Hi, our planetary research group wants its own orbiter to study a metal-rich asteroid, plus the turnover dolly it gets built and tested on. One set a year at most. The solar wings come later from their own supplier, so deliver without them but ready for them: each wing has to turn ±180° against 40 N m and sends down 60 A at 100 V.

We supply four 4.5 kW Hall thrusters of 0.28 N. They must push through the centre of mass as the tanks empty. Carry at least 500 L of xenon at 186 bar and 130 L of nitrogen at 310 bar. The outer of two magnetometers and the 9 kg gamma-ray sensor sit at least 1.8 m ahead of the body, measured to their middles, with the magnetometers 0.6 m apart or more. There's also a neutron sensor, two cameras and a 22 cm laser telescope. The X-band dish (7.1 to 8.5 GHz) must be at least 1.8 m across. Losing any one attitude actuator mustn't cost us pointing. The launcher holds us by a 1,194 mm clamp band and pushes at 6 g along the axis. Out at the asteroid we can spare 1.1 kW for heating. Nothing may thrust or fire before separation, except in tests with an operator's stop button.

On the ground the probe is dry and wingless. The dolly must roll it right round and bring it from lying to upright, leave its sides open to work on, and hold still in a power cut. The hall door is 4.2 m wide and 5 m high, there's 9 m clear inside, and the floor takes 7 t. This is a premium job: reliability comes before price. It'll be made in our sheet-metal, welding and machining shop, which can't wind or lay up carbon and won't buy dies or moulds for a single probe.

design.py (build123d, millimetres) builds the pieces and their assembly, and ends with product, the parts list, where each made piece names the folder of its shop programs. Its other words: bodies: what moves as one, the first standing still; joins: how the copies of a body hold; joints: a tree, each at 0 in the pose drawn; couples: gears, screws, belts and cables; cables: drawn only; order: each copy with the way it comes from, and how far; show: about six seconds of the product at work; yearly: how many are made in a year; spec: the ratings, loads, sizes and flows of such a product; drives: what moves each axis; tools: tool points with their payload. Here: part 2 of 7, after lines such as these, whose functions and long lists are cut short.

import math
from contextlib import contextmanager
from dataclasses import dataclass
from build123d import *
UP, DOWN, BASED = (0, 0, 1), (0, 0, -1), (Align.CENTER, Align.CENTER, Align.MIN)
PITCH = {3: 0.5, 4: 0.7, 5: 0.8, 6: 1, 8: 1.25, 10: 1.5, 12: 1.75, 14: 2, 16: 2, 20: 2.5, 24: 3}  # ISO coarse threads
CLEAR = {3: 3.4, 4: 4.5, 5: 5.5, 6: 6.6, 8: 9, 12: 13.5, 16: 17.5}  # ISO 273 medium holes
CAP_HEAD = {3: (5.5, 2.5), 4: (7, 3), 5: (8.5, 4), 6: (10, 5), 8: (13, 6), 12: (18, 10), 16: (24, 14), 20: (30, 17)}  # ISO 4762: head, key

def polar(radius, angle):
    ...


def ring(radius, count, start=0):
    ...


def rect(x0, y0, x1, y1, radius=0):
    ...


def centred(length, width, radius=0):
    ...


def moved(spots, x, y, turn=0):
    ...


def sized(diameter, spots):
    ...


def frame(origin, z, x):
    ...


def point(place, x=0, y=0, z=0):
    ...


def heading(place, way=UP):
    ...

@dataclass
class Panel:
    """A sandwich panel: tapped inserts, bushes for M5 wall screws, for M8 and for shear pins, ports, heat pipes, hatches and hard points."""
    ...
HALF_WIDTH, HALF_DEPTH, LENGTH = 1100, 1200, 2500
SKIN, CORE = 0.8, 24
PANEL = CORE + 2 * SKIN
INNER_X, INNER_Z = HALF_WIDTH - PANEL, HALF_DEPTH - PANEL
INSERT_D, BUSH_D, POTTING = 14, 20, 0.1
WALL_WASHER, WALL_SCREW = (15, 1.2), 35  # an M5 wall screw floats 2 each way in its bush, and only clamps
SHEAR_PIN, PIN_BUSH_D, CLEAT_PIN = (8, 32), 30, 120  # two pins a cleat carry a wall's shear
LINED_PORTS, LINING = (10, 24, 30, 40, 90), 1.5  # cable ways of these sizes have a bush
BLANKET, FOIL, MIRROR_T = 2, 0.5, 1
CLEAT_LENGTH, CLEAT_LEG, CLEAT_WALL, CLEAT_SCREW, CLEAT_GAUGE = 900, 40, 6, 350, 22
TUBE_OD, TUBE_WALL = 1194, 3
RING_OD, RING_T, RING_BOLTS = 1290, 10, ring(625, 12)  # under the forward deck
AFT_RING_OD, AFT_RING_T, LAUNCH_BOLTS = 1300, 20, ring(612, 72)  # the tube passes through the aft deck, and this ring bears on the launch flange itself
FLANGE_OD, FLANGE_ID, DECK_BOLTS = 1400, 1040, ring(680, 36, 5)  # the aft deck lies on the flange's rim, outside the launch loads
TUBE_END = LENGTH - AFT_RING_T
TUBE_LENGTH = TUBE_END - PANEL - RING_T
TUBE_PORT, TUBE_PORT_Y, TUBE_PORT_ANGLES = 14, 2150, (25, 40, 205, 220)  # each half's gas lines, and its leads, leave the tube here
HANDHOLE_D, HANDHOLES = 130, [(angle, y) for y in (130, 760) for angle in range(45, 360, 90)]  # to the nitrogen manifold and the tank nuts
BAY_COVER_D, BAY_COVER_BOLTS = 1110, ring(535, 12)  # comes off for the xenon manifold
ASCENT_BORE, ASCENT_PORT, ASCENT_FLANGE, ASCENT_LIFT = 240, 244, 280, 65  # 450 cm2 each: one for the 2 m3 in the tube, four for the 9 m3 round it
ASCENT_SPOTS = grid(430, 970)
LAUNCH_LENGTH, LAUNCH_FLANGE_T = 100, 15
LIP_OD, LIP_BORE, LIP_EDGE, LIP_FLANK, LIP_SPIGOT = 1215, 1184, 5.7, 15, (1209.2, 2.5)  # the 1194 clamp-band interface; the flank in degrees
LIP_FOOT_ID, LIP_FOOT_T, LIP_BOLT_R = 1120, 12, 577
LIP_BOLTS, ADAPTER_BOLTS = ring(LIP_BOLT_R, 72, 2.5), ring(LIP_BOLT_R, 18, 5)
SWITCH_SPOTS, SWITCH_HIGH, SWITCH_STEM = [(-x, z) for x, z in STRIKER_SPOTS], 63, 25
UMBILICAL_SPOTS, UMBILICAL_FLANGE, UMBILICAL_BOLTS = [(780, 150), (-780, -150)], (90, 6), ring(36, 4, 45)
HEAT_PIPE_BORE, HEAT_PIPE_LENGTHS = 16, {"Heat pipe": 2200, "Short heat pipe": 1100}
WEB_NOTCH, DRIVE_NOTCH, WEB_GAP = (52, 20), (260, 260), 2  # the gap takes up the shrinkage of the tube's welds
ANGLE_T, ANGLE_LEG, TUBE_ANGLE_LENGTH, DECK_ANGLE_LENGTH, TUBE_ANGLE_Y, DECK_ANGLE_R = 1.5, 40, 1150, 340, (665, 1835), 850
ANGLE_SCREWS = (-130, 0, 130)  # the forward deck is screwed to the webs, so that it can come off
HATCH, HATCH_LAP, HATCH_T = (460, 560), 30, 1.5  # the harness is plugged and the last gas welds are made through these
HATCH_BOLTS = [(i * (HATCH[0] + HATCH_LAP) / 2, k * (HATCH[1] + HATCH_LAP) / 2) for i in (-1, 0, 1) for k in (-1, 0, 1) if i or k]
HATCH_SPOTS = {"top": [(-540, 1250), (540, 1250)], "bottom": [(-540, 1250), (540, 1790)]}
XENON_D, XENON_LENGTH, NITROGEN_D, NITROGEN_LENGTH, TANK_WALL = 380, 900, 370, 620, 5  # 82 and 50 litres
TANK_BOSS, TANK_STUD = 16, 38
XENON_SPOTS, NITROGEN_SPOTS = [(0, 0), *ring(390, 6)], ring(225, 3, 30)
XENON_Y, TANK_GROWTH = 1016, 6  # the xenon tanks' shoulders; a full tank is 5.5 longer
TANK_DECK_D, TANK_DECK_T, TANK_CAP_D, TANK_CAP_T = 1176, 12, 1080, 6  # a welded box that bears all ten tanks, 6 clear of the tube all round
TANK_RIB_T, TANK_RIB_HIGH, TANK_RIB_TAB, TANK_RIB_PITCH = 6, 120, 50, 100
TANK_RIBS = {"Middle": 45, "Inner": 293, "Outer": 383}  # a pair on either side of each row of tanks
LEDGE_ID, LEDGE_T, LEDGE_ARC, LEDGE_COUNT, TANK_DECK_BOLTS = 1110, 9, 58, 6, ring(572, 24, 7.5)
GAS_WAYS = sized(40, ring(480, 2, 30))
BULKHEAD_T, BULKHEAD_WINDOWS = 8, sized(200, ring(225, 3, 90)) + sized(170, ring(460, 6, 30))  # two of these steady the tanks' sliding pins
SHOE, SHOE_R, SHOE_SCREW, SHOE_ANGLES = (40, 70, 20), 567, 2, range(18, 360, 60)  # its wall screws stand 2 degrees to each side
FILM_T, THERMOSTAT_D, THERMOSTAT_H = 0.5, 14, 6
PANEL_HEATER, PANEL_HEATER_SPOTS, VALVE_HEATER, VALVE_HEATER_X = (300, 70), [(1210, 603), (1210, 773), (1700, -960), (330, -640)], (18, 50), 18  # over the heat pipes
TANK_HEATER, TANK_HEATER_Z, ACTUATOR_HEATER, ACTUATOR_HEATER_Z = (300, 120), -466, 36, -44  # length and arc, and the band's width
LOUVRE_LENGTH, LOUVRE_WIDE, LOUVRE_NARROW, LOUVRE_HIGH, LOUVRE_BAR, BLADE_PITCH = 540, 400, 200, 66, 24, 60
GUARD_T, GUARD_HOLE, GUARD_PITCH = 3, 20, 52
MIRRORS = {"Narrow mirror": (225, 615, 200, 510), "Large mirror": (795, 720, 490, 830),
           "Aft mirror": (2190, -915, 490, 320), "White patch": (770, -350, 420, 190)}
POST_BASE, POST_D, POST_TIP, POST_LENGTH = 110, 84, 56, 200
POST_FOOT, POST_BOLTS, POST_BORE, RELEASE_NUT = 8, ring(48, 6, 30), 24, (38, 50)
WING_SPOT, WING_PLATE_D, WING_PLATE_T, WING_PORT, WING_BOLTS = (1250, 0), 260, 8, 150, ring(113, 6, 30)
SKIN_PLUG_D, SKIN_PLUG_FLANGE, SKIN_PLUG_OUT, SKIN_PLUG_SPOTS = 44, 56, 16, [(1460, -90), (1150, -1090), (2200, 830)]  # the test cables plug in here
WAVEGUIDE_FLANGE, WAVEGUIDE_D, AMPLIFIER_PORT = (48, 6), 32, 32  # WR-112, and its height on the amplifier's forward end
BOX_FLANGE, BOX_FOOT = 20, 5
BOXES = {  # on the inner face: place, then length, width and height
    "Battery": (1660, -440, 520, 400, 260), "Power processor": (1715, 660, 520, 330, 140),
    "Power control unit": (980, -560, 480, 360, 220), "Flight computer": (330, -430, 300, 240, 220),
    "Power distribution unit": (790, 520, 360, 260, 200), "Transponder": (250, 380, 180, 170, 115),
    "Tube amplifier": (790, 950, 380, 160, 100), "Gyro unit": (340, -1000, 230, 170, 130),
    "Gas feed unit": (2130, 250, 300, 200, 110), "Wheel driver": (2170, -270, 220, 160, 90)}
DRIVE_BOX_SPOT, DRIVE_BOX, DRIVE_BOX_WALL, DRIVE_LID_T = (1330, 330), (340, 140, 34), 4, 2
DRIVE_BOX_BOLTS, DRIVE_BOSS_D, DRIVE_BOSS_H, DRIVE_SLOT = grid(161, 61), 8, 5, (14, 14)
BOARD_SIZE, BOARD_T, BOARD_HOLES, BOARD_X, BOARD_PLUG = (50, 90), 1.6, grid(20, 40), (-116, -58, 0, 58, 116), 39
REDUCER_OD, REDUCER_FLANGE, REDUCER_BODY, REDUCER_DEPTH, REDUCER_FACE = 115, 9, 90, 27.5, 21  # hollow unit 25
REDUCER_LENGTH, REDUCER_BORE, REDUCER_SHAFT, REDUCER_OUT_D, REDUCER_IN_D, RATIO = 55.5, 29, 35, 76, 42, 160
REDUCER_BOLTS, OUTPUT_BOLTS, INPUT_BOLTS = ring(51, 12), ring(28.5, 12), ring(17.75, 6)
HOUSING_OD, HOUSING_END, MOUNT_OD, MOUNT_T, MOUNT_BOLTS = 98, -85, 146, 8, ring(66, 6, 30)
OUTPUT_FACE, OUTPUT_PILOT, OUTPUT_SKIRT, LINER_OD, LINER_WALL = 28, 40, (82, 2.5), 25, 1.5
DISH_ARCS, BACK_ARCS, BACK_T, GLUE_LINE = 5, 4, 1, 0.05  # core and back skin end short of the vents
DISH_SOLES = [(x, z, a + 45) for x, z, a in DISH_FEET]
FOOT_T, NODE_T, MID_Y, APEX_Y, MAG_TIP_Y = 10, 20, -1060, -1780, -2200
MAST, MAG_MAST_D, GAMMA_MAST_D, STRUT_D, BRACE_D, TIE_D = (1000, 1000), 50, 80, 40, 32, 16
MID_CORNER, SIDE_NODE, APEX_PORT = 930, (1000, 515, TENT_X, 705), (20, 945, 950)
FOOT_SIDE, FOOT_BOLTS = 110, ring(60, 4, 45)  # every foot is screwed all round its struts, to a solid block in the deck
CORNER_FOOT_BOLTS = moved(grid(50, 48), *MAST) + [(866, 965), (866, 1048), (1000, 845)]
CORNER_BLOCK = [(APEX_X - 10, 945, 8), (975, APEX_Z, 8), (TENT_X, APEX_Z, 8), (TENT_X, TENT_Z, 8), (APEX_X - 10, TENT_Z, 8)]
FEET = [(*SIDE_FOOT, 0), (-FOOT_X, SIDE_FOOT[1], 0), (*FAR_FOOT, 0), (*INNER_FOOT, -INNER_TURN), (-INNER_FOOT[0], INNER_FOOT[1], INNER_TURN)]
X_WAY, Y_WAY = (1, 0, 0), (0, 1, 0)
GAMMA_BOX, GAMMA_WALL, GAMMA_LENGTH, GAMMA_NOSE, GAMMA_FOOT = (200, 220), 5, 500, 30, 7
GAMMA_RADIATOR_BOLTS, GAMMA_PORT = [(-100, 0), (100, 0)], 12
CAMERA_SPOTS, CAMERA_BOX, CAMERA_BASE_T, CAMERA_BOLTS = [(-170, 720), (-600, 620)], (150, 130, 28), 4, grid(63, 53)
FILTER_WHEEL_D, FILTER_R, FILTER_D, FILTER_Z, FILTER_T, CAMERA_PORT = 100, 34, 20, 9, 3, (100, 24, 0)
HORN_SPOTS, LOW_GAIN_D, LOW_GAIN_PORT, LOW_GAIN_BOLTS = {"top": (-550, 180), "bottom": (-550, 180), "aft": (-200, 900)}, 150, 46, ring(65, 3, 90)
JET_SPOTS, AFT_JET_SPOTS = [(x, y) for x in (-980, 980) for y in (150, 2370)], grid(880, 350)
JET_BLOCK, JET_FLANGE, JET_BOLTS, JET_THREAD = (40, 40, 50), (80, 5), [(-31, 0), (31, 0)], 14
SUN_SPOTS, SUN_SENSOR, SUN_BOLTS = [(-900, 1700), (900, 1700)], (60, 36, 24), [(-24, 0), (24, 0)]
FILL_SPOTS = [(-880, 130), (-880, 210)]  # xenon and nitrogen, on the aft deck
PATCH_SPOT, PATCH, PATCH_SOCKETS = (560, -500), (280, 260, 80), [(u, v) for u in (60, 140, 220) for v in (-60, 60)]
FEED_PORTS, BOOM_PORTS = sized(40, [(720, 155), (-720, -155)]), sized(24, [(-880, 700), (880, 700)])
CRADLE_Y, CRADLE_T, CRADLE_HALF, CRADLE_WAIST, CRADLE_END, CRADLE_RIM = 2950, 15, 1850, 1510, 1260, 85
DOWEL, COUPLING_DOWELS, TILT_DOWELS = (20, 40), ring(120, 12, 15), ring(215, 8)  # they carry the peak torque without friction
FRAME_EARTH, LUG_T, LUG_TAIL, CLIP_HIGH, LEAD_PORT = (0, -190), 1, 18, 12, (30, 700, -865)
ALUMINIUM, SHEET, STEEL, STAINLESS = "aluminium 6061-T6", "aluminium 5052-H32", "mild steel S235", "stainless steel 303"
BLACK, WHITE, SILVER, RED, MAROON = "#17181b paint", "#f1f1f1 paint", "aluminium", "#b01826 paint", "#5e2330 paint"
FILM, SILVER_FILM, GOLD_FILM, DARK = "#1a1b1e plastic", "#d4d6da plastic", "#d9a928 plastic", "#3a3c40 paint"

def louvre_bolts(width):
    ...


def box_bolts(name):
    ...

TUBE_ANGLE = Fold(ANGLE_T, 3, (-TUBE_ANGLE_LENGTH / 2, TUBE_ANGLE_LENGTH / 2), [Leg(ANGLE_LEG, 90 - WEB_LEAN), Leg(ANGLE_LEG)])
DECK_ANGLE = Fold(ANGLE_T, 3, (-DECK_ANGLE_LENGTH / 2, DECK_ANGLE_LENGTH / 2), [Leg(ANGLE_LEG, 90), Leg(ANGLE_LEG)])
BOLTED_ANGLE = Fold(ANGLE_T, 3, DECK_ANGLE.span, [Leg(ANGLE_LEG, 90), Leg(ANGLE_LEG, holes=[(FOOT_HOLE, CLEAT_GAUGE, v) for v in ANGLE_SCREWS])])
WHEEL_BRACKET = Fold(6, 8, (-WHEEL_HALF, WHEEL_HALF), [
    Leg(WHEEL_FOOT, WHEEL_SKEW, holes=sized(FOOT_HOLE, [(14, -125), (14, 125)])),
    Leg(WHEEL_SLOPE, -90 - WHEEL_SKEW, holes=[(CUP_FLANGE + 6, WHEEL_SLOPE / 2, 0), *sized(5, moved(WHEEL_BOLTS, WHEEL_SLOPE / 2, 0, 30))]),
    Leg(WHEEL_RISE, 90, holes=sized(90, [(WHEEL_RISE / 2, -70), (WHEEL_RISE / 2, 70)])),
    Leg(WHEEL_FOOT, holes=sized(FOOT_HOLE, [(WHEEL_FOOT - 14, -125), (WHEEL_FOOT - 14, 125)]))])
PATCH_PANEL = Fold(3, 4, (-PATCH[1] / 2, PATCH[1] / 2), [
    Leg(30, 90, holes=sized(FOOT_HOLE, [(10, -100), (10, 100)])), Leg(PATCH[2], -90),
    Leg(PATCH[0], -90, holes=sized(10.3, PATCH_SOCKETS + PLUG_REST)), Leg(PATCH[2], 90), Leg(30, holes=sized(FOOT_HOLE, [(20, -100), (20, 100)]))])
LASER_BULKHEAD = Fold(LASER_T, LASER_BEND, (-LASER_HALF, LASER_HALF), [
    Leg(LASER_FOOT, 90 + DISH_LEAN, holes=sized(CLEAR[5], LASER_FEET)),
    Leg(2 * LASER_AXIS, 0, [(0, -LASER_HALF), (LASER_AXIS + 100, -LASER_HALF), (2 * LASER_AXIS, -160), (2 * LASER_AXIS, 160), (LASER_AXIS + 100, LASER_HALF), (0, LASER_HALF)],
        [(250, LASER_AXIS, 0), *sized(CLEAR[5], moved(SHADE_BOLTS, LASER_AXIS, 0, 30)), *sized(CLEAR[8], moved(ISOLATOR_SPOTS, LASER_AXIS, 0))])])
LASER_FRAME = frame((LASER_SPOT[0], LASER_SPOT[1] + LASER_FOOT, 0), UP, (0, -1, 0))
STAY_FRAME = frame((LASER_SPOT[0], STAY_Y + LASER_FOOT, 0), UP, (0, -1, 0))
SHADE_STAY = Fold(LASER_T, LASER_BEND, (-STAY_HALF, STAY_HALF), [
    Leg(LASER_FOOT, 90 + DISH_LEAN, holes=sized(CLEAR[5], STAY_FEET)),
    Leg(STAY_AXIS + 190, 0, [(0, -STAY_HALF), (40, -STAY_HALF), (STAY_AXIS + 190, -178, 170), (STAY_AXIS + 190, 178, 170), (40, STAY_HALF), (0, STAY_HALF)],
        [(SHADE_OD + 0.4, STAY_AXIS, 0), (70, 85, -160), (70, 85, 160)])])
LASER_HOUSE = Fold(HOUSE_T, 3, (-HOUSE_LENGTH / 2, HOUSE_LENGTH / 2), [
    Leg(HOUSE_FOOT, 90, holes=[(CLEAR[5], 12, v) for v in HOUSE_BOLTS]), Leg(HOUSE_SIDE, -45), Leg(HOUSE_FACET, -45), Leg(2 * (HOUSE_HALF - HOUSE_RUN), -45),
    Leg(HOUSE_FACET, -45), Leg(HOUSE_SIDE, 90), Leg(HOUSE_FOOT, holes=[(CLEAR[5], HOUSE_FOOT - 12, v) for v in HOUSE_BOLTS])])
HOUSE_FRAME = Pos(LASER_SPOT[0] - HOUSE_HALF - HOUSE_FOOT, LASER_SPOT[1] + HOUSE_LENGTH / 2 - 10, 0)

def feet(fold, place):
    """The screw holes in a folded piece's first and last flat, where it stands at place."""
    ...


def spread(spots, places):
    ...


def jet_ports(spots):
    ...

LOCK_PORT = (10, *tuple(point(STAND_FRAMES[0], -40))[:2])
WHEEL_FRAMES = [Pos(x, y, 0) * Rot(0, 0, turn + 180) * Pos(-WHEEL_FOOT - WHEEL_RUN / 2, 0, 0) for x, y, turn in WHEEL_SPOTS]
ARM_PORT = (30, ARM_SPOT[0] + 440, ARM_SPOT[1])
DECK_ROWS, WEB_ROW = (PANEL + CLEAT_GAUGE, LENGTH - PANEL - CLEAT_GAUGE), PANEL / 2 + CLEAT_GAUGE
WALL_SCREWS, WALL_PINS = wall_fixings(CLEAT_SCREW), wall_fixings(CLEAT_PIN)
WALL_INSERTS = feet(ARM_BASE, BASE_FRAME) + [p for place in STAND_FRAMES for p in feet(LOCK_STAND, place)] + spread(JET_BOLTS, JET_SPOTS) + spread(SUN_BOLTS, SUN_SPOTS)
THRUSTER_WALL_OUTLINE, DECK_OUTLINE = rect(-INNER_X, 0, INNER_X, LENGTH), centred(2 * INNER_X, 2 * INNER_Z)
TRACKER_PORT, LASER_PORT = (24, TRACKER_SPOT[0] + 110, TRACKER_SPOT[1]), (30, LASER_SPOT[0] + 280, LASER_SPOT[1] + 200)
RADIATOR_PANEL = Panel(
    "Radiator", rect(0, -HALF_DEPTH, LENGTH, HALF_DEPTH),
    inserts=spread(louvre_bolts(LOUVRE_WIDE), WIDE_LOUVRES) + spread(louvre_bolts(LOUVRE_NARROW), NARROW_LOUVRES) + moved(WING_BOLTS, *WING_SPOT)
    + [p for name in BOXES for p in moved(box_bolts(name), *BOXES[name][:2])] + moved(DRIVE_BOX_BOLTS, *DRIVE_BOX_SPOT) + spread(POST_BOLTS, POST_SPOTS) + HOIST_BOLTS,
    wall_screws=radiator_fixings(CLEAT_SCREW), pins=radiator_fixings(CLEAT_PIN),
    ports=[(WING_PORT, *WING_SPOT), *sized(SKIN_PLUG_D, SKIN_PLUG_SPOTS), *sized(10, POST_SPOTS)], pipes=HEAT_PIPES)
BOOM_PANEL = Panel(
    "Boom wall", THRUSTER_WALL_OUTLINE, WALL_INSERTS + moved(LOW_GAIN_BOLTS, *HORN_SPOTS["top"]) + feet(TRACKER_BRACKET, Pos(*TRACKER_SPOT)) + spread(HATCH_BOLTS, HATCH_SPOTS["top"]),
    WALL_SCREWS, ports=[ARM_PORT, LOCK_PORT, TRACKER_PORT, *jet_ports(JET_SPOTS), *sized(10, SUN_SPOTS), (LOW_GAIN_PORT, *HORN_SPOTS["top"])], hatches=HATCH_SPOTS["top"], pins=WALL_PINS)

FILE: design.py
LASER_PANEL = Panel(
    "Laser wall", THRUSTER_WALL_OUTLINE,
    WALL_INSERTS + moved(LOW_GAIN_BOLTS, *HORN_SPOTS["bottom"]) + spread(CAMERA_BOLTS, CAMERA_SPOTS)
    + feet(LASER_BULKHEAD, LASER_FRAME) + feet(SHADE_STAY, STAY_FRAME) + feet(LASER_HOUSE, HOUSE_FRAME) + spread(HATCH_BOLTS, HATCH_SPOTS["bottom"]),
    WALL_SCREWS, ports=[ARM_PORT, LOCK_PORT, LASER_PORT, *jet_ports(JET_SPOTS), *sized(10, SUN_SPOTS), (LOW_GAIN_PORT, *HORN_SPOTS["bottom"]),
                        *[(CAMERA_PORT[0], x + CAMERA_PORT[1], y) for x, y in CAMERA_SPOTS]], hatches=HATCH_SPOTS["bottom"], pins=WALL_PINS)
PATCH_PORT = (40, PATCH_SPOT[0] + 170, PATCH_SPOT[1])
HARD_POINTS = {"Hard point": (centred(FOOT_SIDE, FOOT_SIDE, 8), FOOT_BOLTS), "Corner hard point": tuple(moved(spots, -MAST[0], -MAST[1]) for spots in (CORNER_BLOCK, CORNER_FOOT_BOLTS))}
ANGLE_INSERTS = spread([(DECK_ANGLE_R + u, s * WEB_ROW) for u in ANGLE_SCREWS for s in (1, -1)], [(0, 0, turn) for turn in range(0, 360, 90)])
FORE_PANEL = Panel(
    "Forward deck", DECK_OUTLINE, ANGLE_INSERTS + feet(PATCH_PANEL, Pos(*PATCH_SPOT)), bushes=RING_BOLTS, ports=[*FEED_PORTS, PATCH_PORT, *BOOM_PORTS],
    hard_points=[("Hard point", Pos(x, z) * Rot(0, 0, turn)) for x, z, turn in FEET + DISH_SOLES] + [("Corner hard point", place) for place in (Pos(MAST), Pos(-MAST[0], MAST[1], CORE) * Rot(0, 180, 0))])
AFT_PANEL = Panel(
    "Aft deck", DECK_OUTLINE, [p for place in WHEEL_FRAMES for p in feet(WHEEL_BRACKET, place)] + spread(JET_BOLTS, AFT_JET_SPOTS + FILL_SPOTS) + moved(LOW_GAIN_BOLTS, *HORN_SPOTS["aft"])
    + DECK_BOLTS + spread(UMBILICAL_BOLTS, UMBILICAL_SPOTS),
    ports=[(AFT_RING_OD + 2, 0, 0), (LOW_GAIN_PORT, *HORN_SPOTS["aft"]), *jet_ports(AFT_JET_SPOTS + FILL_SPOTS), *sized(30, UMBILICAL_SPOTS), *sized(ASCENT_PORT, ASCENT_SPOTS)])
BAY_PANEL = Panel("Bay cover", BAY_COVER_D, wall_screws=BAY_COVER_BOLTS, ports=[(ASCENT_PORT, 0, 0)])


def web_outline(outer, notch):
    inner, fore, aft = TUBE_OD / 2 + WEB_GAP, PANEL + WEB_GAP, LENGTH - PANEL - WEB_GAP
    (a, b), (deep, long) = WEB_NOTCH, DRIVE_NOTCH
    cut = [(outer, WING_SPOT[0] - long / 2), (outer - deep, WING_SPOT[0] - long / 2, 30), (outer - deep, WING_SPOT[0] + long / 2, 30), (outer, WING_SPOT[0] + long / 2)]
    return [(inner, fore + b), (inner + a, fore + b), (inner + a, fore), (outer, fore), *cut * notch, (outer, aft), (inner + a, aft), (inner + a, aft - b), (inner, aft - b)]


SIDE_WEB = Panel("Side web", web_outline(INNER_X, True), ports=sized(90, [(730, 400), (730, 2100)]))
DEEP_WEB = Panel("Deep web", web_outline(INNER_Z, False), ports=sized(90, [(900, 400), (900, 2100)]))


# ---- Modelling helpers
PIECES = {}


def made(name, material, finish, **more):
    def enter(function):
        PIECES[name] = {"folder": function.__name__[5:], "material": material, "finish": finish, **more}
        return function
    return enter


def bought(name, what, material, finish, grams, threads=()):
    def enter(function):
        PIECES[name] = {"bought": what, "material": material, "finish": finish, "grams": grams, **({"threads": list(threads)} if threads else {})}
        return function
    return enter


def threads(d, spots, start, end, male=False, pitch=None):
    return [{"male": male, "d": d, "pitch": pitch or PITCH[d], "from": [x, y, start], "to": [x, y, end]} for x, y in spots]


def profile(outline):
    """A disc of that diameter, or a polygon whose corners may carry a radius."""
    with BuildSketch() as sketch:
        if isinstance(outline, (int, float)):
            Circle(outline / 2)
        else:
            Polygon(*[c[:2] for c in outline], align=None)
            for x, y, radius in [c for c in outline if len(c) > 2 and c[2]]:
                fillet(sketch.vertices().sort_by_distance((x, y, 0))[0], radius)
    return sketch.sketch


def pierced(outline, holes=(), windows=()):
    shapes = [profile(window) for window in windows]
    blank = profile(outline)
    with BuildSketch() as sketch:
        add(blank)
        for diameter in {hole[0] for hole in holes}:
            with Locations(*[hole[1:] for hole in holes if hole[0] == diameter]):
                Circle(diameter / 2, mode=Mode.SUBTRACT)
        if shapes:
            add(shapes, mode=Mode.SUBTRACT)
    return sketch.sketch


def plate(outline, thickness, holes=(), windows=()):
    sketch = pierced(outline, holes, windows)
    with BuildPart() as part:
        extrude(sketch, amount=thickness, dir=UP)
    return part.part


def drill(d, spots, z, depth, tapped=False):
    """Holes along z in the part being built, from height z; a negative depth goes down. A blind thread has a pilot beyond it."""
    sizes = [(d, abs(depth)), (d - PITCH[d], abs(depth) + 3 * PITCH[d])] if tapped else [(d, abs(depth))]
    for diameter, length in sizes:
        with Locations(*[(x, y, z + math.copysign(length / 2, depth)) for x, y in spots]):
            Cylinder(diameter / 2, length, mode=Mode.SUBTRACT)


def cross_drill(d, start, way, depth, tapped=False):
    for diameter, length in [(d, depth), (d - PITCH[d], depth + 3 * PITCH[d])] if tapped else [(d, depth)]:
        with Locations(Plane(start, z_dir=way)):
            Cylinder(diameter / 2, length, align=BASED, mode=Mode.SUBTRACT)


def section(corners):
    """The half section of a round piece from (diameter, z) corners, each with a chamfer if it has a third size."""
    spots, outline = [Vector(c[0] / 2, c[1]) for c in corners], []
    for k, spot in enumerate(spots):
        edge = corners[k][2] if len(corners[k]) > 2 else 0
        outline += [spot + (other - spot).normalized() * edge for other in (spots[k - 1], spots[(k + 1) % len(spots)])] if edge else [spot]
    return Plane.XZ * profile([(p.X, p.Y) for p in outline])


def turned(corners, *holes):
    half = section(corners)
    with BuildPart() as part:
        revolve(half, Axis.Z)
        for pattern in holes:
            drill(*pattern)
    return part.part


def sleeve(bore, outside, start, end):
    return turned([(bore, start), (outside, start), (outside, end), (bore, end)])


def flat_of(fold, index):
    leg = fold.legs[index]
    sketch = pierced(leg.outline or rect(0, fold.span[0], leg.length, fold.span[1]), leg.holes, leg.windows)
    return sketch & profile(rect(fold.setback(index - 1), -5000, leg.length - fold.setback(index), 5000))


def folded(fold):
    flats = [fold.frame(k) * flat_of(fold, k) for k in range(len(fold.legs))]
    edge = Plane.YZ * profile(rect(fold.span[0], 0, fold.span[1], fold.thickness))
    with BuildPart() as part:
        for k, leg in enumerate(fold.legs):
            extrude(flats[k], amount=fold.thickness, dir=heading(fold.frame(k)))
            if leg.turn:
                start = fold.frame(k) * Pos(leg.length - fold.setback(k), 0, 0)
                centre = point(start, z=fold.thickness + fold.radius if leg.turn > 0 else -fold.radius)
                revolve(start * edge, Axis(centre, (0, -1 if leg.turn > 0 else 1, 0)), abs(leg.turn))
    return part.part


def spun(mandrel, thickness, *holes):
    """A shell on the outside of its mandrel's line, which runs from the clamped face outward."""
    outline = mandrel.offset_2d(thickness, side=Side.RIGHT).edges()
    half = Plane.XZ * Face(Wire([Edge.make_three_point_arc(e @ 0, e @ 0.5, e @ 1) if e.geom_type == GeomType.CIRCLE else e for e in outline]))
    with BuildPart() as part:
        revolve(half, Axis.Z)
        for pattern in holes:
            drill(*pattern)
    return part.part


def rounded_line(corners, radius):
    with BuildLine() as line:
        FilletPolyline(*corners, radius=radius)
    return line.wire()


def strut_frame(start, end, face):
    along = (Vector(end) - Vector(start)).normalized()
    across = Vector(face) - along * along.dot(Vector(face))
    return frame(start, along, across if across.length > 0.001 else (along.Y, along.Z, along.X))


def strut_ends(start, end, face, far_face=None):
    """Length, and the normals of the two cuts in the strut's own frame."""
    back = Location((0, 0, 0), strut_frame(start, end, face).orientation).inverse()
    normals = [heading(back, n) for n in (face, far_face or face)]
    return (Vector(end) - Vector(start)).length, [n if n.Z > 0 else -n for n in normals]


def strut(diameter, wall, *ends):
    length, (near, far) = strut_ends(*ends)
    with BuildPart() as part:
        with BuildSketch(Plane.XY.offset(-diameter)):
            Circle(diameter / 2)
            Circle(diameter / 2 - wall, mode=Mode.SUBTRACT)
        extrude(amount=length + 2 * diameter)
        split(bisect_by=Plane((0, 0, 0), z_dir=near), keep=Keep.TOP)
        split(bisect_by=Plane((0, 0, length), z_dir=far), keep=Keep.BOTTOM)
    return part.part


def box_section(wide, high, wall, length, mitres=(0, 0)):
    """Rectangular hollow section along z; the mitres lean about x."""
    sketch = Pos(0, 0, -high) * pierced(centred(wide, high, 2 * wall), windows=[centred(wide - 2 * wall, high - 2 * wall, wall)])
    with BuildPart() as part:
        extrude(sketch, amount=length + 2 * high, dir=UP)
        for z, mitre, keep in zip((0, length), mitres, (Keep.TOP, Keep.BOTTOM)):
            split(bisect_by=Plane((0, 0, z), z_dir=(0, -math.tan(math.radians(mitre)), 1)), keep=keep)
    return part.part


# ---- Standard parts
def make_screw(d, length):
    head, key = CAP_HEAD[d]
    half = section([(0, -length), (d, -length, 0.12 * d), (d, 0), (head, 0), (head, d, 0.1 * d), (0, d)])
    with BuildPart() as screw:
        revolve(half, Axis.Z)
        with BuildSketch(Plane.XY.offset(d)):
            RegularPolygon(key / 2, 6, major_radius=False)
        extrude(amount=-0.55 * d, mode=Mode.SUBTRACT)
    return screw.part


def make_set_screw(d, length):
    half = section([(0, -length), (d, -length, 0.12 * d), (d, 0), (0, 0)])
    with BuildPart() as screw:
        revolve(half, Axis.Z)
        with BuildSketch():
            RegularPolygon(d / 4, 6, major_radius=False)
        extrude(amount=-0.4 * length, mode=Mode.SUBTRACT)
    return screw.part


def hex_nut(d, flats, high):
    with BuildPart() as nut:
        with BuildSketch():
            RegularPolygon(flats / 2, 6, major_radius=False)
            Circle(d / 2, mode=Mode.SUBTRACT)
        extrude(amount=high)
    return nut.part


def make_tank_nut():
    return hex_nut(20, 30, 18)


def make_earth_nut():
    return hex_nut(6, 10, 5.2)


def make_dowel():
    d, long = DOWEL
    return turned([(0, 0), (d, 0, d / 10), (d, long, d / 10), (0, long)])


PIECES["Tank nut"] = {"bought": "ISO4032 M20"}
PIECES["Earth nut"] = {"bought": "ISO4032 M6"}
PIECES["Dowel"] = {"bought": f"ISO2338 {DOWEL[0]}x{DOWEL[1]}"}


def lining(name, hole, length):
    return bought(name, f"PEEK cable bush for a hole of {hole}, {length:g} long", "PEEK", "#c9b99a plastic", max(1, round(0.006 * hole * length)))


def cable_bush(hole, length):
    outside, bore = hole - 2 * POTTING, hole - 2 * LINING
    return turned([(bore, 0, 0.8), (outside, 0), (outside, length), (bore, length, 0.8)])


@lining("Port bush 10", 10, PANEL)
def make_port_bush_10():
    return cable_bush(10, PANEL)


@lining("Port bush 24", 24, PANEL)
def make_port_bush_24():
    return cable_bush(24, PANEL)


@lining("Port bush 30", 30, PANEL)
def make_port_bush_30():
    return cable_bush(30, PANEL)


@lining("Port bush 40", 40, PANEL)
def make_port_bush_40():
    return cable_bush(40, PANEL)


@lining("Port bush 90", 90, PANEL)
def make_port_bush_90():
    return cable_bush(90, PANEL)


@lining("Tube bush", TUBE_PORT, 3 * TUBE_WALL)
def make_tube_bush():
    return cable_bush(TUBE_PORT, 3 * TUBE_WALL)


@lining("Apex bush", APEX_PORT[0], NODE_T)
def make_apex_bush():
    return cable_bush(APEX_PORT[0], NODE_T)


@lining("Cradle bush", LEAD_PORT[0], CRADLE_T)
def make_cradle_bush():
    return cable_bush(LEAD_PORT[0], CRADLE_T)


@lining("Gamma bush", GAMMA_PORT, GAMMA_WALL)
def make_gamma_bush():
    return cable_bush(GAMMA_PORT, GAMMA_WALL)


def hatch_openings(panel):
    return [moved(centred(*HATCH, 60), *spot) for spot in panel.hatches]


def laid(place, spots):
    return [(*tuple(point(place, *p[:2]))[:2], *p[2:]) for p in spots]


def pocket(outline):
    """A little larger than the block, which is potted in it."""
    x, y = (sum(p[k] for p in outline) / len(outline) for k in (0, 1))
    return [(x + 1.004 * (u - x), y + 1.004 * (v - y), radius) for u, v, radius in outline]


def skin(panel):
    feet_bolts = [p for name, place in panel.hard_points for p in laid(place, HARD_POINTS[name][1])]
    holes = sized(CLEAR[5], panel.inserts) + sized(CLEAR[6], feet_bolts) + sized(CLEAR[8], [*panel.wall_screws, *panel.bushes, *panel.pins])
    return plate(panel.outline, SKIN, holes + list(panel.ports), hatch_openings(panel))


def core(panel):
    slots = [moved(centred(HEAT_PIPE_LENGTHS[name] + 2, CORE + 2 * POTTING), u, v) for name, u, v in panel.pipes]
    holes = sized(INSERT_D + POTTING, panel.inserts) + sized(BUSH_D + POTTING, [*panel.wall_screws, *panel.bushes]) + sized(PIN_BUSH_D + POTTING, panel.pins) + list(panel.ports)
    slots += [laid(place, pocket(HARD_POINTS[name][0])) for name, place in panel.hard_points]
    splices = [(u + (k / 8 - 0.5) * (HEAT_PIPE_LENGTHS[name] - 100), v) for name, u, v in panel.pipes for k in range(9)]  # foaming adhesive goes in here
    return plate(panel.outline, CORE, holes + sized(CORE + 4, splices), slots + hatch_openings(panel))


def honeycomb(panel, square_metres):
    return bought(f"{panel.name} core", f"aluminium honeycomb core 5056, 72 kg/m3, 24 thick, cut to {square_metres} m2", "aluminium honeycomb", "#b9a66b paint", round(72 * CORE * square_metres))


@made("Radiator skin", ALUMINIUM, SILVER)
def make_radiator_skin():
    return skin(RADIATOR_PANEL)


@made("Radiator outer skin", ALUMINIUM, WHITE)
def make_radiator_outer_skin():  # its white face is what the open louvres uncover; the bonded face is masked
    return skin(RADIATOR_PANEL)


@honeycomb(RADIATOR_PANEL, 6.0)
def make_radiator_core():
    return core(RADIATOR_PANEL)


@made("Boom wall skin", ALUMINIUM, SILVER)
def make_boom_wall_skin():
    return skin(BOOM_PANEL)


@honeycomb(BOOM_PANEL, 5.4)
def make_boom_wall_core():
    return core(BOOM_PANEL)


@made("Laser wall skin", ALUMINIUM, SILVER)
def make_laser_wall_skin():
    return skin(LASER_PANEL)


@honeycomb(LASER_PANEL, 5.4)
def make_laser_wall_core():
    return core(LASER_PANEL)


@made("Forward deck skin", ALUMINIUM, SILVER)
def make_forward_deck_skin():
    return skin(FORE_PANEL)


@honeycomb(FORE_PANEL, 5.0)
def make_forward_deck_core():
    return core(FORE_PANEL)


@made("Aft deck skin", ALUMINIUM, SILVER)
def make_aft_deck_skin():
    return skin(AFT_PANEL)


@honeycomb(AFT_PANEL, 3.5)
def make_aft_deck_core():
    return core(AFT_PANEL)


@made("Bay cover skin", ALUMINIUM, SILVER)
def make_bay_cover_skin():
    return skin(BAY_PANEL)


@honeycomb(BAY_PANEL, 0.9)
def make_bay_cover_core():
    return core(BAY_PANEL)


@made("Side web skin", ALUMINIUM, SILVER)
def make_side_web_skin():
    return skin(SIDE_WEB)


@honeycomb(SIDE_WEB, 1.1)
def make_side_web_core():
    return core(SIDE_WEB)


@made("Deep web skin", ALUMINIUM, SILVER)
def make_deep_web_skin():
    return skin(DEEP_WEB)


@honeycomb(DEEP_WEB, 1.4)
def make_deep_web_core():
    return core(DEEP_WEB)


@made("Insert", ALUMINIUM, SILVER)
def make_insert():
    return turned([(5, 0), (INSERT_D, 0, 0.5), (INSERT_D, CORE, 0.5), (5, CORE)])


@bought("Wall screw", f"stainless socket screw M5 x {WALL_SCREW} with captive washer {WALL_WASHER[0]} x {WALL_WASHER[1]}", "stainless steel", "stainless steel", 8,
        threads(5, [(0, 0)], -12, -WALL_SCREW, male=True))
def make_wall_screw():
    with BuildPart() as screw:
        add(make_screw(5, WALL_SCREW))
        Cylinder(WALL_WASHER[0] / 2, WALL_WASHER[1], align=(Align.CENTER, Align.CENTER, Align.MAX))
    return screw.part


@made("Bush", ALUMINIUM, SILVER)
def make_bush():
    return turned([(CLEAR[8], 0), (BUSH_D, 0, 0.5), (BUSH_D, CORE, 0.5), (CLEAR[8], CORE)])


@made("Pin bush", ALUMINIUM, SILVER)
def make_pin_bush():  # both faces are bonded to the skins, which take the pin's load
    return turned([(SHEAR_PIN[0], 0, 0.3), (PIN_BUSH_D, 0, 0.5), (PIN_BUSH_D, CORE, 0.5), (SHEAR_PIN[0], CORE, 0.3)])


@bought("Shear pin", f"stainless dowel ISO 8735 {SHEAR_PIN[0]} m6 x {SHEAR_PIN[1]}, with M5 thread to draw it out", "stainless steel", "stainless steel", 11, threads(5, [(0, 0)], 0, -8))
def make_shear_pin():
    d, long = SHEAR_PIN[0] + 0.012, SHEAR_PIN[1]
    return turned([(0, -long), (d, -long, 0.8), (d, 0, 0.3), (5, 0), (5, -8), (0, -8)])


def hard_point(name):
    outline, bolts = HARD_POINTS[name]
    return plate(outline, CORE, sized(6, bolts))


@made("Hard point", ALUMINIUM, SILVER)
def make_hard_point():
    return hard_point("Hard point")


@made("Corner hard point", ALUMINIUM, SILVER)
def make_corner_hard_point():
    return hard_point("Corner hard point")


@bought("Ascent vent", f"hooded ascent vent, bore {ASCENT_BORE}, 450 cm2 free, bright inside, with a blanketed cap", "aluminium and polyimide", SILVER, 550)
def make_ascent_vent():
    neck = ASCENT_PORT - 2 * POTTING
    half = section([(ASCENT_BORE, -PANEL), (neck, -PANEL, 0.8), (neck, 0), (ASCENT_FLANGE, 0), (ASCENT_FLANGE, 2), (ASCENT_BORE, 2)])
    with BuildPart() as vent:
        revolve(half, Axis.Z)
        with PolarLocations((ASCENT_PORT + ASCENT_FLANGE) / 4, 4):
            Cylinder(5, ASCENT_LIFT, align=BASED)
        with Locations((0, 0, ASCENT_LIFT)):
            Cylinder(ASCENT_FLANGE / 2 + 10, 3, align=BASED)
    return vent.part

def heat_pipe(length):
    with BuildPart() as pipe:
        Box(length, CORE, CORE, align=BASED)
        cross_drill(HEAT_PIPE_BORE, (-length / 2, 0, CORE / 2), X_WAY, length - 10)
    return pipe.part


@bought("Heat pipe", "ammonia heat pipe, grooved aluminium 24 x 24 x 2200, sealed", "aluminium", SILVER, 1500)
def make_heat_pipe():
    return heat_pipe(HEAT_PIPE_LENGTHS["Heat pipe"])


@bought("Short heat pipe", "ammonia heat pipe, grooved aluminium 24 x 24 x 1100, sealed", "aluminium", SILVER, 750)
def make_short_heat_pipe():
    return heat_pipe(HEAT_PIPE_LENGTHS["Short heat pipe"])


@made("Tube angle", SHEET, SILVER)
def make_tube_angle():
    return folded(TUBE_ANGLE)


@made("Deck angle", SHEET, SILVER)
def make_deck_angle():
    return folded(DECK_ANGLE)


@made("Bolted deck angle", SHEET, SILVER)
def make_bolted_deck_angle():
    return folded(BOLTED_ANGLE)


HATCH_COVER = [size + 2 * HATCH_LAP for size in HATCH]


@made("Hatch cover", ALUMINIUM, BLACK)
def make_hatch_cover():
    return plate(centred(*HATCH_COVER, 12), HATCH_T, sized(CLEAR[5], HATCH_BOLTS))


@bought("Skin socket", f"keyed bulkhead feed-through for a hole of {SKIN_PLUG_D}, a socket on each side, 100 V 60 A", "nickel-plated aluminium", "nickel", 110)
def make_skin_socket():
    body, low = SKIN_PLUG_D - 2 * POTTING, -PANEL - SKIN_PLUG_OUT
    return turned([(0, low + 4), (36, low + 4), (36, low), (body, low, 1), (body, 0), (SKIN_PLUG_FLANGE, 0), (SKIN_PLUG_FLANGE, 3), (40, 3), (40, SKIN_PLUG_OUT), (36, SKIN_PLUG_OUT),
                   (36, SKIN_PLUG_OUT - 4), (0, SKIN_PLUG_OUT - 4)])


@made("Cleat", ALUMINIUM, SILVER)
def make_cleat():
    with BuildPart() as cleat:
        with BuildSketch(Plane.YZ):
            Rectangle(CLEAT_LEG, CLEAT_WALL, align=Align.MIN)
            Rectangle(CLEAT_WALL, CLEAT_LEG, align=Align.MIN)
        extrude(amount=CLEAT_LENGTH / 2, both=True)
        for d, reach in ((5, CLEAT_SCREW), (SHEAR_PIN[0], CLEAT_PIN)):
            for x in (-reach, reach):
                cross_drill(d, (x, 0, CLEAT_GAUGE), Y_WAY, CLEAT_WALL)
    return cleat.part


# ---- Central tube, launch ring and tanks
TUBE_BORE = TUBE_OD - 2 * TUBE_WALL
TANK_DECK_Y = XENON_Y - TANK_DECK_T
NITROGEN_Y = TANK_DECK_Y - TANK_RIB_HIGH - TANK_CAP_T
FORE_BULKHEAD_Y = NITROGEN_Y - NITROGEN_LENGTH - 2 * TANK_BOSS - TANK_GROWTH  # the faces that look at the tanks
AFT_BULKHEAD_Y = XENON_Y + XENON_LENGTH + 2 * TANK_BOSS + TANK_GROWTH
SHOE_Y = (FORE_BULKHEAD_Y + SHOE[2], AFT_BULKHEAD_Y)  # their aft faces
SHOE_SCREWS = [(angle + s * SHOE_SCREW, y - SHOE[2] / 2) for y in SHOE_Y for angle in SHOE_ANGLES for s in (-1, 1)]


@made("Central tube", SHEET, DARK)
def make_central_tube():
    with BuildPart() as tube:
        with BuildSketch():
            Circle(TUBE_OD / 2)
            Circle(TUBE_OD / 2 - TUBE_WALL, mode=Mode.SUBTRACT)
        extrude(amount=TUBE_LENGTH)
        for d, angle, y in [(TUBE_PORT, angle, TUBE_PORT_Y) for angle in TUBE_PORT_ANGLES] + sized(CLEAR[8], SHOE_SCREWS) + sized(HANDHOLE_D, HANDHOLES):
            cross_drill(d, (*polar(TUBE_OD / 2 + 1, angle), TUBE_END - y), (*polar(-1, angle), 0), 4 * TUBE_WALL)
    return tube.part


@made("Tube ring", ALUMINIUM, SILVER)
def make_tube_ring():
    return plate(RING_OD, RING_T, [(TUBE_BORE, 0, 0), *sized(8, RING_BOLTS)])


@made("Aft tube ring", ALUMINIUM, SILVER)
def make_aft_tube_ring():
    return plate(AFT_RING_OD, AFT_RING_T, [(TUBE_BORE, 0, 0), *sized(8, LAUNCH_BOLTS)])


@made("Launch flange", ALUMINIUM, SILVER)
def make_launch_flange():
    holes = sized(CLEAR[8], LAUNCH_BOLTS) + sized(8, LIP_BOLTS + SWITCH_SPOTS) + sized(CLEAR[5], DECK_BOLTS) + sized(5, BAY_COVER_BOLTS)
    return plate(FLANGE_OD, LAUNCH_FLANGE_T, [(FLANGE_ID, 0, 0), *holes])


def lip_thickness(diameter):
    """From the separation plane to the flank that the band wedges on."""
    return LIP_EDGE + (LIP_OD - diameter) / 2 * math.tan(math.radians(LIP_FLANK))


def interface_ring(high, face, bolts):
    """z = 0 is its foot, and high the separation plane; face: the corners from the lip's edge in to the bore."""
    return turned([(LIP_FOOT_ID, 0), (TUBE_OD, 0), (TUBE_OD, high - lip_thickness(TUBE_OD)), (LIP_OD, high - LIP_EDGE), *[(d, high + z) for d, z in face],
                   (LIP_BORE, high), (LIP_BORE, LIP_FOOT_T), (LIP_FOOT_ID, LIP_FOOT_T)], (CLEAR[8], bolts, 0, LIP_FOOT_T))


LIP_HIGH, LIP_FACE = LAUNCH_LENGTH - LAUNCH_FLANGE_T, [(LIP_OD, -LIP_SPIGOT[1]), (LIP_SPIGOT[0], -LIP_SPIGOT[1]), (LIP_SPIGOT[0], 0)]


@made("Launch lip", ALUMINIUM, SILVER)
def make_launch_lip():  # cut in one piece from a rolled ring, so that no weld warps it
    return interface_ring(LIP_HIGH, LIP_FACE, LIP_BOLTS + SWITCH_SPOTS)


SEPARATION_SWITCH = "separation switch, two poles that close when the plunger is free, 28 V 2 A, stroke 8, hollow M8 stem"


@bought("Separation switch", SEPARATION_SWITCH, "stainless steel", "stainless steel", 90, threads(8, [(0, 0)], 0, -SWITCH_STEM, male=True))
def make_separation_switch():
    half = section([(3.4, -SWITCH_STEM), (8, -SWITCH_STEM, 0.8), (8, 0), (22, 0), (22, SWITCH_HIGH - 12), (0, SWITCH_HIGH - 12), (0, -2), (3.4, -2)])
    with BuildPart() as switch:
        revolve(half, Axis.Z)
        with BuildSketch(Plane.XY.offset(SWITCH_HIGH - 12)):
            RegularPolygon(8.5, 6, major_radius=False)
            Circle(4.05, mode=Mode.SUBTRACT)
        extrude(amount=12)
    return switch.part


@bought("Separation plunger", SEPARATION_SWITCH, "stainless steel", "steel", 8)
def make_separation_plunger():  # pressed in, level with the separation plane
    tip = LIP_HIGH - LIP_FOOT_T
    return turned([(0, SWITCH_HIGH - 10), (8, SWITCH_HIGH - 10), (8, tip, 1.5), (0, tip)])


@bought("Umbilical socket", "pull-away umbilical socket on its pedestal, 37 keyed pins, 100 V 20 A, dead face", "nickel-plated aluminium", "nickel", 380)
def make_umbilical_socket():  # its mouth lies in the separation plane
    flange, thick = UMBILICAL_FLANGE
    half = section([(0, 0), (flange, 0), (flange, thick, 1), (50, thick), (50, LAUNCH_LENGTH, 1), (42, LAUNCH_LENGTH, 2), (42, LAUNCH_LENGTH - 18), (0, LAUNCH_LENGTH - 18)])
    with BuildPart() as socket:
        revolve(half, Axis.Z)
        with Locations((21, 0, LAUNCH_LENGTH - 18)):
            Box(4, 4, 14, align=BASED)  # the key
        drill(CLEAR[5], UMBILICAL_BOLTS, 0, thick)
    return socket.part


@made("Tank ledge", ALUMINIUM, SILVER)
def make_tank_ledge():  # each is welded to the wall where it finds it, and drilled afterwards
    with BuildPart() as ledge:
        with BuildSketch(Plane.XZ):
            with Locations((LEDGE_ID / 2, 0)):
                Rectangle((TUBE_BORE - LEDGE_ID) / 2, LEDGE_T, align=Align.MIN)
        revolve(axis=Axis.Z, revolution_arc=LEDGE_ARC)
        drill(8, moved(TANK_DECK_BOLTS[:4], 0, 0, -LEDGE_START), 0, LEDGE_T)
    return ledge.part


LEDGE_START = (360 / LEDGE_COUNT - LEDGE_ARC) / 2


@made("Tank deck", ALUMINIUM, SILVER)
def make_tank_deck():
    return plate(TANK_DECK_D, TANK_DECK_T, sized(20.4, XENON_SPOTS) + sized(80, NITROGEN_SPOTS) + GAS_WAYS + sized(CLEAR[8], TANK_DECK_BOLTS))


def rib_reach(diameter, offset):
    return math.floor(math.sqrt((diameter / 2) ** 2 - (offset + TANK_RIB_T / 2) ** 2))


def rib_tabs(offset):
    count = int((rib_reach(TANK_CAP_D, offset) - TANK_RIB_TAB) // TANK_RIB_PITCH)
    return [k * TANK_RIB_PITCH for k in range(-count, count + 1)]


def tank_rib(offset):
    """Its tabs are plug-welded in the cap's slots."""
    foot, head, half, top = rib_reach(TANK_DECK_D - 6, offset), rib_reach(TANK_CAP_D, offset), TANK_RIB_TAB / 2, TANK_RIB_HIGH + TANK_CAP_T
    crest = [p for x in rib_tabs(offset)[::-1] for p in ((x + half, TANK_RIB_HIGH), (x + half, top), (x - half, top), (x - half, TANK_RIB_HIGH))]
    return plate([(-foot, 0), (foot, 0), (head, TANK_RIB_HIGH), *crest, (-head, TANK_RIB_HIGH)], TANK_RIB_T)


@made("Middle tank rib", ALUMINIUM, SILVER)
def make_middle_tank_rib():
    return tank_rib(TANK_RIBS["Middle"])


@made("Inner tank rib", ALUMINIUM, SILVER)
def make_inner_tank_rib():
    return tank_rib(TANK_RIBS["Inner"])


@made("Outer tank rib", ALUMINIUM, SILVER)
def make_outer_tank_rib():
    return tank_rib(TANK_RIBS["Outer"])


@made("Tank deck cap", ALUMINIUM, SILVER)
def make_tank_deck_cap():
    slots = [moved(centred(TANK_RIB_TAB + 1, TANK_RIB_T + 0.6), x, s * offset) for offset in TANK_RIBS.values() for s in (1, -1) for x in rib_tabs(offset)]
    return plate(TANK_CAP_D, TANK_CAP_T, sized(60, XENON_SPOTS) + sized(20.4, NITROGEN_SPOTS) + GAS_WAYS, slots)


@made("Tank bulkhead", ALUMINIUM, SILVER)
def make_tank_bulkhead():  # the slots take up the tube's want of roundness
    slots = [moved(moved(centred(22, CLEAR[8], 4), SHOE_R, 0), 0, 0, angle) for angle in SHOE_ANGLES]
    return plate(TANK_DECK_D, BULKHEAD_T, sized(20.4, XENON_SPOTS + NITROGEN_SPOTS) + BULKHEAD_WINDOWS, slots)


@made("Tank shoe", ALUMINIUM, SILVER)
def make_tank_shoe():  # z is the tube's axis
    deep, wide, high = SHOE
    with BuildPart() as shoe:
        with BuildSketch():
            Circle(TUBE_BORE / 2)
            with Locations((TUBE_BORE / 2, 0)):
                Rectangle(2 * deep, wide, mode=Mode.INTERSECT)
        extrude(amount=high)
        drill(8, [(SHOE_R, 0)], 0, high)
        for angle in (-SHOE_SCREW, SHOE_SCREW):
            cross_drill(8, (*polar(TUBE_BORE / 2 + 0.1, angle), high / 2), (*polar(-1, angle), 0), 16, True)
    return shoe.part


def tank(diameter, length):
    """z = 0 is the shoulder of the fixed boss, with its M20 stud; the pin at the other end slides, and is the gas port."""
    outside, hollow = (moved(ring(diameter / 2 - wall, 48)[:25], 0, (length - diameter) / 2) for wall in (0, TANK_WALL))  # the domes of these bought tanks are drawn in facets
    with BuildPart() as vessel:
        with BuildSketch(Plane.XZ):
            with Locations((0, -TANK_BOSS - length / 2)):
                Polygon(*outside, *moved(outside, 0, 0, 180), align=None)
                Rectangle(50, length + 2 * TANK_BOSS)
                Rectangle(20, length + 2 * (TANK_BOSS + TANK_STUD))
                Polygon(*hollow, *moved(hollow, 0, 0, 180), align=None, mode=Mode.SUBTRACT)
            with Locations((0, -length - 2 * TANK_BOSS)):
                Rectangle(8, 4 * TANK_STUD, mode=Mode.SUBTRACT)
            split(bisect_by=Plane.YZ)
        revolve(axis=Axis.Z)
    return vessel.part


TANK_THREAD = threads(20, [(0, 0)], 0, TANK_STUD, male=True)


@bought("Xenon tank", "overwrapped titanium xenon tank 82 L, 186 bar", "carbon fibre on titanium", "#26272b plastic", 22000, TANK_THREAD)
def make_xenon_tank():
    return tank(XENON_D, XENON_LENGTH)


@bought("Nitrogen tank", "overwrapped nitrogen tank 50 L, 310 bar", "carbon fibre on titanium", "#26272b plastic", 17500, TANK_THREAD)
def make_nitrogen_tank():
    return tank(NITROGEN_D, NITROGEN_LENGTH)


# ---- Heaters. Each has two elements, and each element two bimetal thermostats in series.
def heater(name, size, watts, on_at, grams):
    return bought(name, f"polyimide film heater {size}, 100 V {watts} W, with thermostats (on at {on_at} C, off at {on_at + 8} C) and thermal fuse", "polyimide", "#c9741f plastic", grams)


def flat_heater(size, thermostat):
    with BuildPart() as film:
        Box(*size, FILM_T, align=BASED)
        with Locations(thermostat):
            Cylinder(THERMOSTAT_D / 2, THERMOSTAT_H, align=BASED)
    return film.part


def wrapped_heater(diameter, length, arc):
    """Round z, with its thermostat on +x."""
    inner = diameter / 2 + GLUE_LINE
    strip = Rot(0, 0, -arc / 2) * (Plane.XZ * profile(rect(inner, -length / 2, inner + FILM_T, length / 2)))
    with BuildPart() as film:
        revolve(strip, Axis.Z, arc)
        with Locations(Plane((inner + 0.1, 0, 0), z_dir=X_WAY)):
            Cylinder(THERMOSTAT_D / 2, THERMOSTAT_H - 0.1, align=BASED)
    return film.part


PANEL_THERMOSTAT = (PANEL_HEATER[0] / 2 - 20, 0)


@heater("Panel heater", "300 x 70", 75, 2, 40)
def make_panel_heater():
    return flat_heater(PANEL_HEATER, PANEL_THERMOSTAT)


@heater("Valve heater", "18 x 50", 4, 20, 8)
def make_valve_heater():
    return flat_heater(VALVE_HEATER, (0, 0))


@heater("Tank heater", "300 x 400", 15, 22, 90)
def make_tank_heater():  # keeps the xenon above its critical point, 16.6 C
    return wrapped_heater(XENON_D, *TANK_HEATER)


@heater("Actuator heater", "36 x 290", 12, 0, 15)
def make_actuator_heater():
    return wrapped_heater(HOUSING_OD, ACTUATOR_HEATER, 340)


# ---- Equipment on the radiator walls
def equipment(name):
    length, width, height = BOXES[name][2:]
    with BuildPart() as case:
        Box(length, width, height, align=BASED)
        fillet(case.edges().filter_by(Axis.Z), 6)
        with Locations((0, 0, height)):
            with GridLocations(40, 0, int(length // 40) - 1, 1):  # joints between its slices
                Box(3, width, 4, mode=Mode.SUBTRACT)
        Box(length, width + 2 * BOX_FLANGE, BOX_FOOT, align=BASED)
        drill(CLEAR[5], box_bolts(name), 0, BOX_FOOT)
        with Locations((-length / 2, 0, height - 30), (length / 2, 0, height - 30)):  # a strip of keyed sockets at each end
            Box(20, width - 40, 24)
    return case.part


@bought("Battery", "lithium-ion battery module 72 Ah in its case, with fuse, cell protection and thermistors", "aluminium", BLACK, 42000)
def make_battery():
    return equipment("Battery")


@bought("Power processor", "power processing unit PPU-140, 100 V to 300 V, 4.5 kW", "aluminium", BLACK, 16000)
def make_power_processor():
    return equipment("Power processor")


@bought("Power control unit", "power control unit, array to 100 V bus, 10 kW, fused outputs, contactor in the 45 A output, unswitched heater outputs", "aluminium", BLACK, 32000)
def make_power_control_unit():
    return equipment("Power control unit")


@bought("Flight computer", "radiation-hardened flight computer, 28 V", "aluminium", BLACK, 15000)
def make_flight_computer():
    return equipment("Flight computer")


@bought("Power distribution unit", "100 V to 28 V converter with latching current limiters, one unswitched output and an arming relay", "aluminium", BLACK, 20000)
def make_power_distribution_unit():
    return equipment("Power distribution unit")


@bought("Transponder", "X-band deep space transponder, 28 V", "aluminium", "gold", 3200)
def make_transponder():
    return equipment("Transponder")


@bought("Tube amplifier", "X-band travelling-wave tube amplifier 100 W, with diplexer and antenna switch, WR-112 and TNC outputs", "aluminium", SILVER, 3500)
def make_tube_amplifier():
    case, (side, thick) = equipment("Tube amplifier"), WAVEGUIDE_FLANGE
    with BuildPart() as amplifier:
        add(case)
        with Locations((-(BOXES["Tube amplifier"][2] + thick) / 2, 0, AMPLIFIER_PORT)):
            Box(thick, side, side)
    return amplifier.part


@bought("Gyro unit", "three-axis gyro unit, 28 V", "aluminium", BLACK, 4500)
def make_gyro_unit():
    return equipment("Gyro unit")


@bought("Gas feed unit", "gas regulator with filter, latch valves and transducers, 28 V", "aluminium", "stainless steel", 8000)
def make_gas_feed_unit():
    return equipment("Gas feed unit")


@bought("Wheel driver", "two separate brushless wheel drivers in one case with a metal wall between them, each with its own 28 V 6 A supply input", "aluminium", BLACK, 3000)
def make_wheel_driver():
    return equipment("Wheel driver")


@made("Drive box", ALUMINIUM, BLACK)
def make_drive_box():
    length, width, height = DRIVE_BOX
    a, b, pillar = length / 2 - DRIVE_BOX_WALL, width / 2 - DRIVE_BOX_WALL, 15
    quarter = [(a, b - pillar, 5), (a - pillar, b - pillar, 5), (a - pillar, b, 5)]
    room = Pos(0, 0, DRIVE_BOX_WALL) * profile([(sx * x, sy * y, r) for sx, sy in ((1, 1), (-1, 1), (-1, -1), (1, -1)) for x, y, r in quarter[::sx * sy]])
    bosses = spread(BOARD_HOLES, [(x, 0) for x in BOARD_X])
    with BuildPart() as box:
        with BuildSketch():
            RectangleRounded(length, width, 6)
        extrude(amount=height)
        extrude(room, amount=height, dir=UP, mode=Mode.SUBTRACT)
        with Locations(*[(x, y, DRIVE_BOX_WALL) for x, y in bosses]):
            Cylinder(DRIVE_BOSS_D / 2, DRIVE_BOSS_H, align=BASED)
        with Locations(*[(x, 0, height) for x in BOARD_X]):  # cable ways: supply on one side, motor on the other
            Box(DRIVE_SLOT[0], width + 2, 2 * DRIVE_SLOT[1], mode=Mode.SUBTRACT)
        drill(3, bosses, 0, DRIVE_BOX_WALL + DRIVE_BOSS_H)
        drill(CLEAR[5], DRIVE_BOX_BOLTS, 0, height)
    return box.part


@made("Drive box lid", ALUMINIUM, BLACK)
def make_drive_box_lid():
    return plate(centred(*DRIVE_BOX[:2], 6), DRIVE_LID_T, sized(CLEAR[5], DRIVE_BOX_BOLTS))


@bought("Slot grommet", "PEEK notch grommet 14 x 14, bore 11", "PEEK", "#c9b99a plastic", 1)
def make_slot_grommet():
    return plate(centred(*[size - POTTING for size in DRIVE_SLOT]), DRIVE_BOX_WALL, [(11, 0, 0)])


@made("Stepper board", "FR4", "green")
def make_stepper_board():
    return plate(centred(*BOARD_SIZE), BOARD_T, sized(3.2, BOARD_HOLES))


def louvre_frame(width):
    return plate(centred(LOUVRE_LENGTH, width, 6), LOUVRE_HIGH, sized(CLEAR[5], louvre_bolts(width)), [centred(LOUVRE_LENGTH - 2 * LOUVRE_BAR, width - 2 * LOUVRE_BAR)])


def louvre_blades(width):
    """Two rows of shut blades on the bar that holds their bimetal springs."""
    with BuildPart() as blades:
        with Locations((0, 0, LOUVRE_HIGH - 6)):
            Box(LOUVRE_LENGTH - 2 * LOUVRE_BAR, 16, 10)
            with GridLocations(BLADE_PITCH, 0, 8, 1):
                Box(BLADE_PITCH - 3, width - 2 * LOUVRE_BAR, 4)
    return blades.part


def louvre_guard(width, rows):
    vents = [(GUARD_HOLE, (k - 4) * GUARD_PITCH, v) for k in range(9) for v in rows]
    return plate(centred(LOUVRE_LENGTH, width, 6), GUARD_T, vents + sized(CLEAR[5], louvre_bolts(width)))


WIDE_LOUVRE, NARROW_LOUVRE = "bimetal thermal louvre 540 x 400, 16 blades", "bimetal thermal louvre 540 x 200, 16 blades"


@bought("Wide louvre frame", WIDE_LOUVRE, "aluminium", BLACK, 700)
def make_wide_louvre_frame():
    return louvre_frame(LOUVRE_WIDE)


@bought("Wide louvre blades", WIDE_LOUVRE, "aluminium", WHITE, 350)
def make_wide_louvre_blades():
    return louvre_blades(LOUVRE_WIDE)


@bought("Narrow louvre frame", NARROW_LOUVRE, "aluminium", BLACK, 500)
def make_narrow_louvre_frame():
    return louvre_frame(LOUVRE_NARROW)


@bought("Narrow louvre blades", NARROW_LOUVRE, "aluminium", WHITE, 180)
def make_narrow_louvre_blades():
    return louvre_blades(LOUVRE_NARROW)


@made("Wide guard", ALUMINIUM, MAROON)
def make_wide_guard():
    return louvre_guard(LOUVRE_WIDE, (-160, -32, 32, 160))


@made("Narrow guard", ALUMINIUM, MAROON)
def make_narrow_guard():
    return louvre_guard(LOUVRE_NARROW, (-58, 58))


@made("Narrow mirror", "aluminium 1050-H14", WHITE)
def make_narrow_mirror():
    return plate(centred(*MIRRORS["Narrow mirror"][2:]), MIRROR_T)


@made("Large mirror", "aluminium 1050-H14", WHITE)
def make_large_mirror():
    return plate(centred(*MIRRORS["Large mirror"][2:]), MIRROR_T)


@made("Aft mirror", "aluminium 1050-H14", WHITE)
def make_aft_mirror():
    return plate(centred(*MIRRORS["Aft mirror"][2:]), MIRROR_T)


@made("White patch", "aluminium 1050-H14", WHITE)
def make_white_patch():
    return plate(centred(*MIRRORS["White patch"][2:]), MIRROR_T)


@made("Tie-down post", ALUMINIUM, "gold")
def make_tie_down_post():  # the cup at its tip takes the cone of a folded wing, whose tie rod goes down the bore into the release nut
    pocket, deep = RELEASE_NUT
    return turned([(pocket, 0, 0.5), (POST_BASE, 0, 0.5), (POST_BASE, POST_FOOT, 0.5), (POST_D, POST_FOOT), (POST_D, 50), (POST_TIP + 8, 110), (POST_TIP + 8, 160), (POST_TIP, 164), (POST_TIP, POST_LENGTH, 1),
                   (48, POST_LENGTH), (40, POST_LENGTH - 12), (POST_BORE, POST_LENGTH - 12), (POST_BORE, deep), (pocket, deep)], (CLEAR[5], POST_BOLTS, 0, POST_FOOT))


@bought("Release nut", "split-spool release nut for an M8 tie rod, 15 kN, 28 V 2 A", "titanium", "steel", 130, threads(8, [(0, 0)], RELEASE_NUT[1], RELEASE_NUT[1] - 16))
def make_release_nut():
    body, high = RELEASE_NUT[0] - 2 * POTTING, RELEASE_NUT[1]
    return turned([(0, 1), (body, 1, 1), (body, high, 1), (8, high), (8, high - 16), (0, high - 16)])


# ---- Geared actuator
REDUCER = "strain wave reducer, high-torque hollow unit SHG-25, 160 to 1, 87 N m, 229 N m peak, bore 29"
STEPPER = "frameless hybrid stepper motor 85 x 20, bore 51, 1.8 deg, two phases of 7 ohm 1.25 A, 22 W, 1.1 N m running on a 28 V chopper, 1.7 N m holding"
TAIL = "thin section bearing 50 x 65 x 7, radial, 6.1 kN"
SENSOR, SLIP_RING = "twin-track hollow-shaft potentiometer, bore 25, 10 k", "slip ring with twin potentiometers, bore 25, 24 rings of 10 A"


@bought("Reducer housing", REDUCER, "alloy steel", "grey steel", 1428)
def make_reducer_housing():
    top, seat, shaft = REDUCER_FACE - OUTPUT_SKIRT[1] - 1, REDUCER_OUT_D + 0.9, REDUCER_SHAFT + 0.9
    return turned([(shaft, -REDUCER_DEPTH), (REDUCER_BODY, -REDUCER_DEPTH, 0.8), (REDUCER_BODY, 0), (REDUCER_OD, 0), (REDUCER_OD, REDUCER_FLANGE), (REDUCER_BODY, REDUCER_FLANGE),
                   (REDUCER_BODY, top, 0.8), (seat, top), (seat, 2), (shaft, 2)], (CLEAR[4], REDUCER_BOLTS, 0, REDUCER_FLANGE))


@bought("Reducer output", REDUCER, "bearing steel", "bright steel", 420, threads(4, OUTPUT_BOLTS, REDUCER_FACE, REDUCER_FACE - 6))
def make_reducer_output():
    return turned([(REDUCER_SHAFT + 0.9, 2.3), (REDUCER_OUT_D, 2.3, 0.5), (REDUCER_OUT_D, REDUCER_FACE, 0.5), (REDUCER_SHAFT + 0.9, REDUCER_FACE)], (4, OUTPUT_BOLTS, REDUCER_FACE, -6))
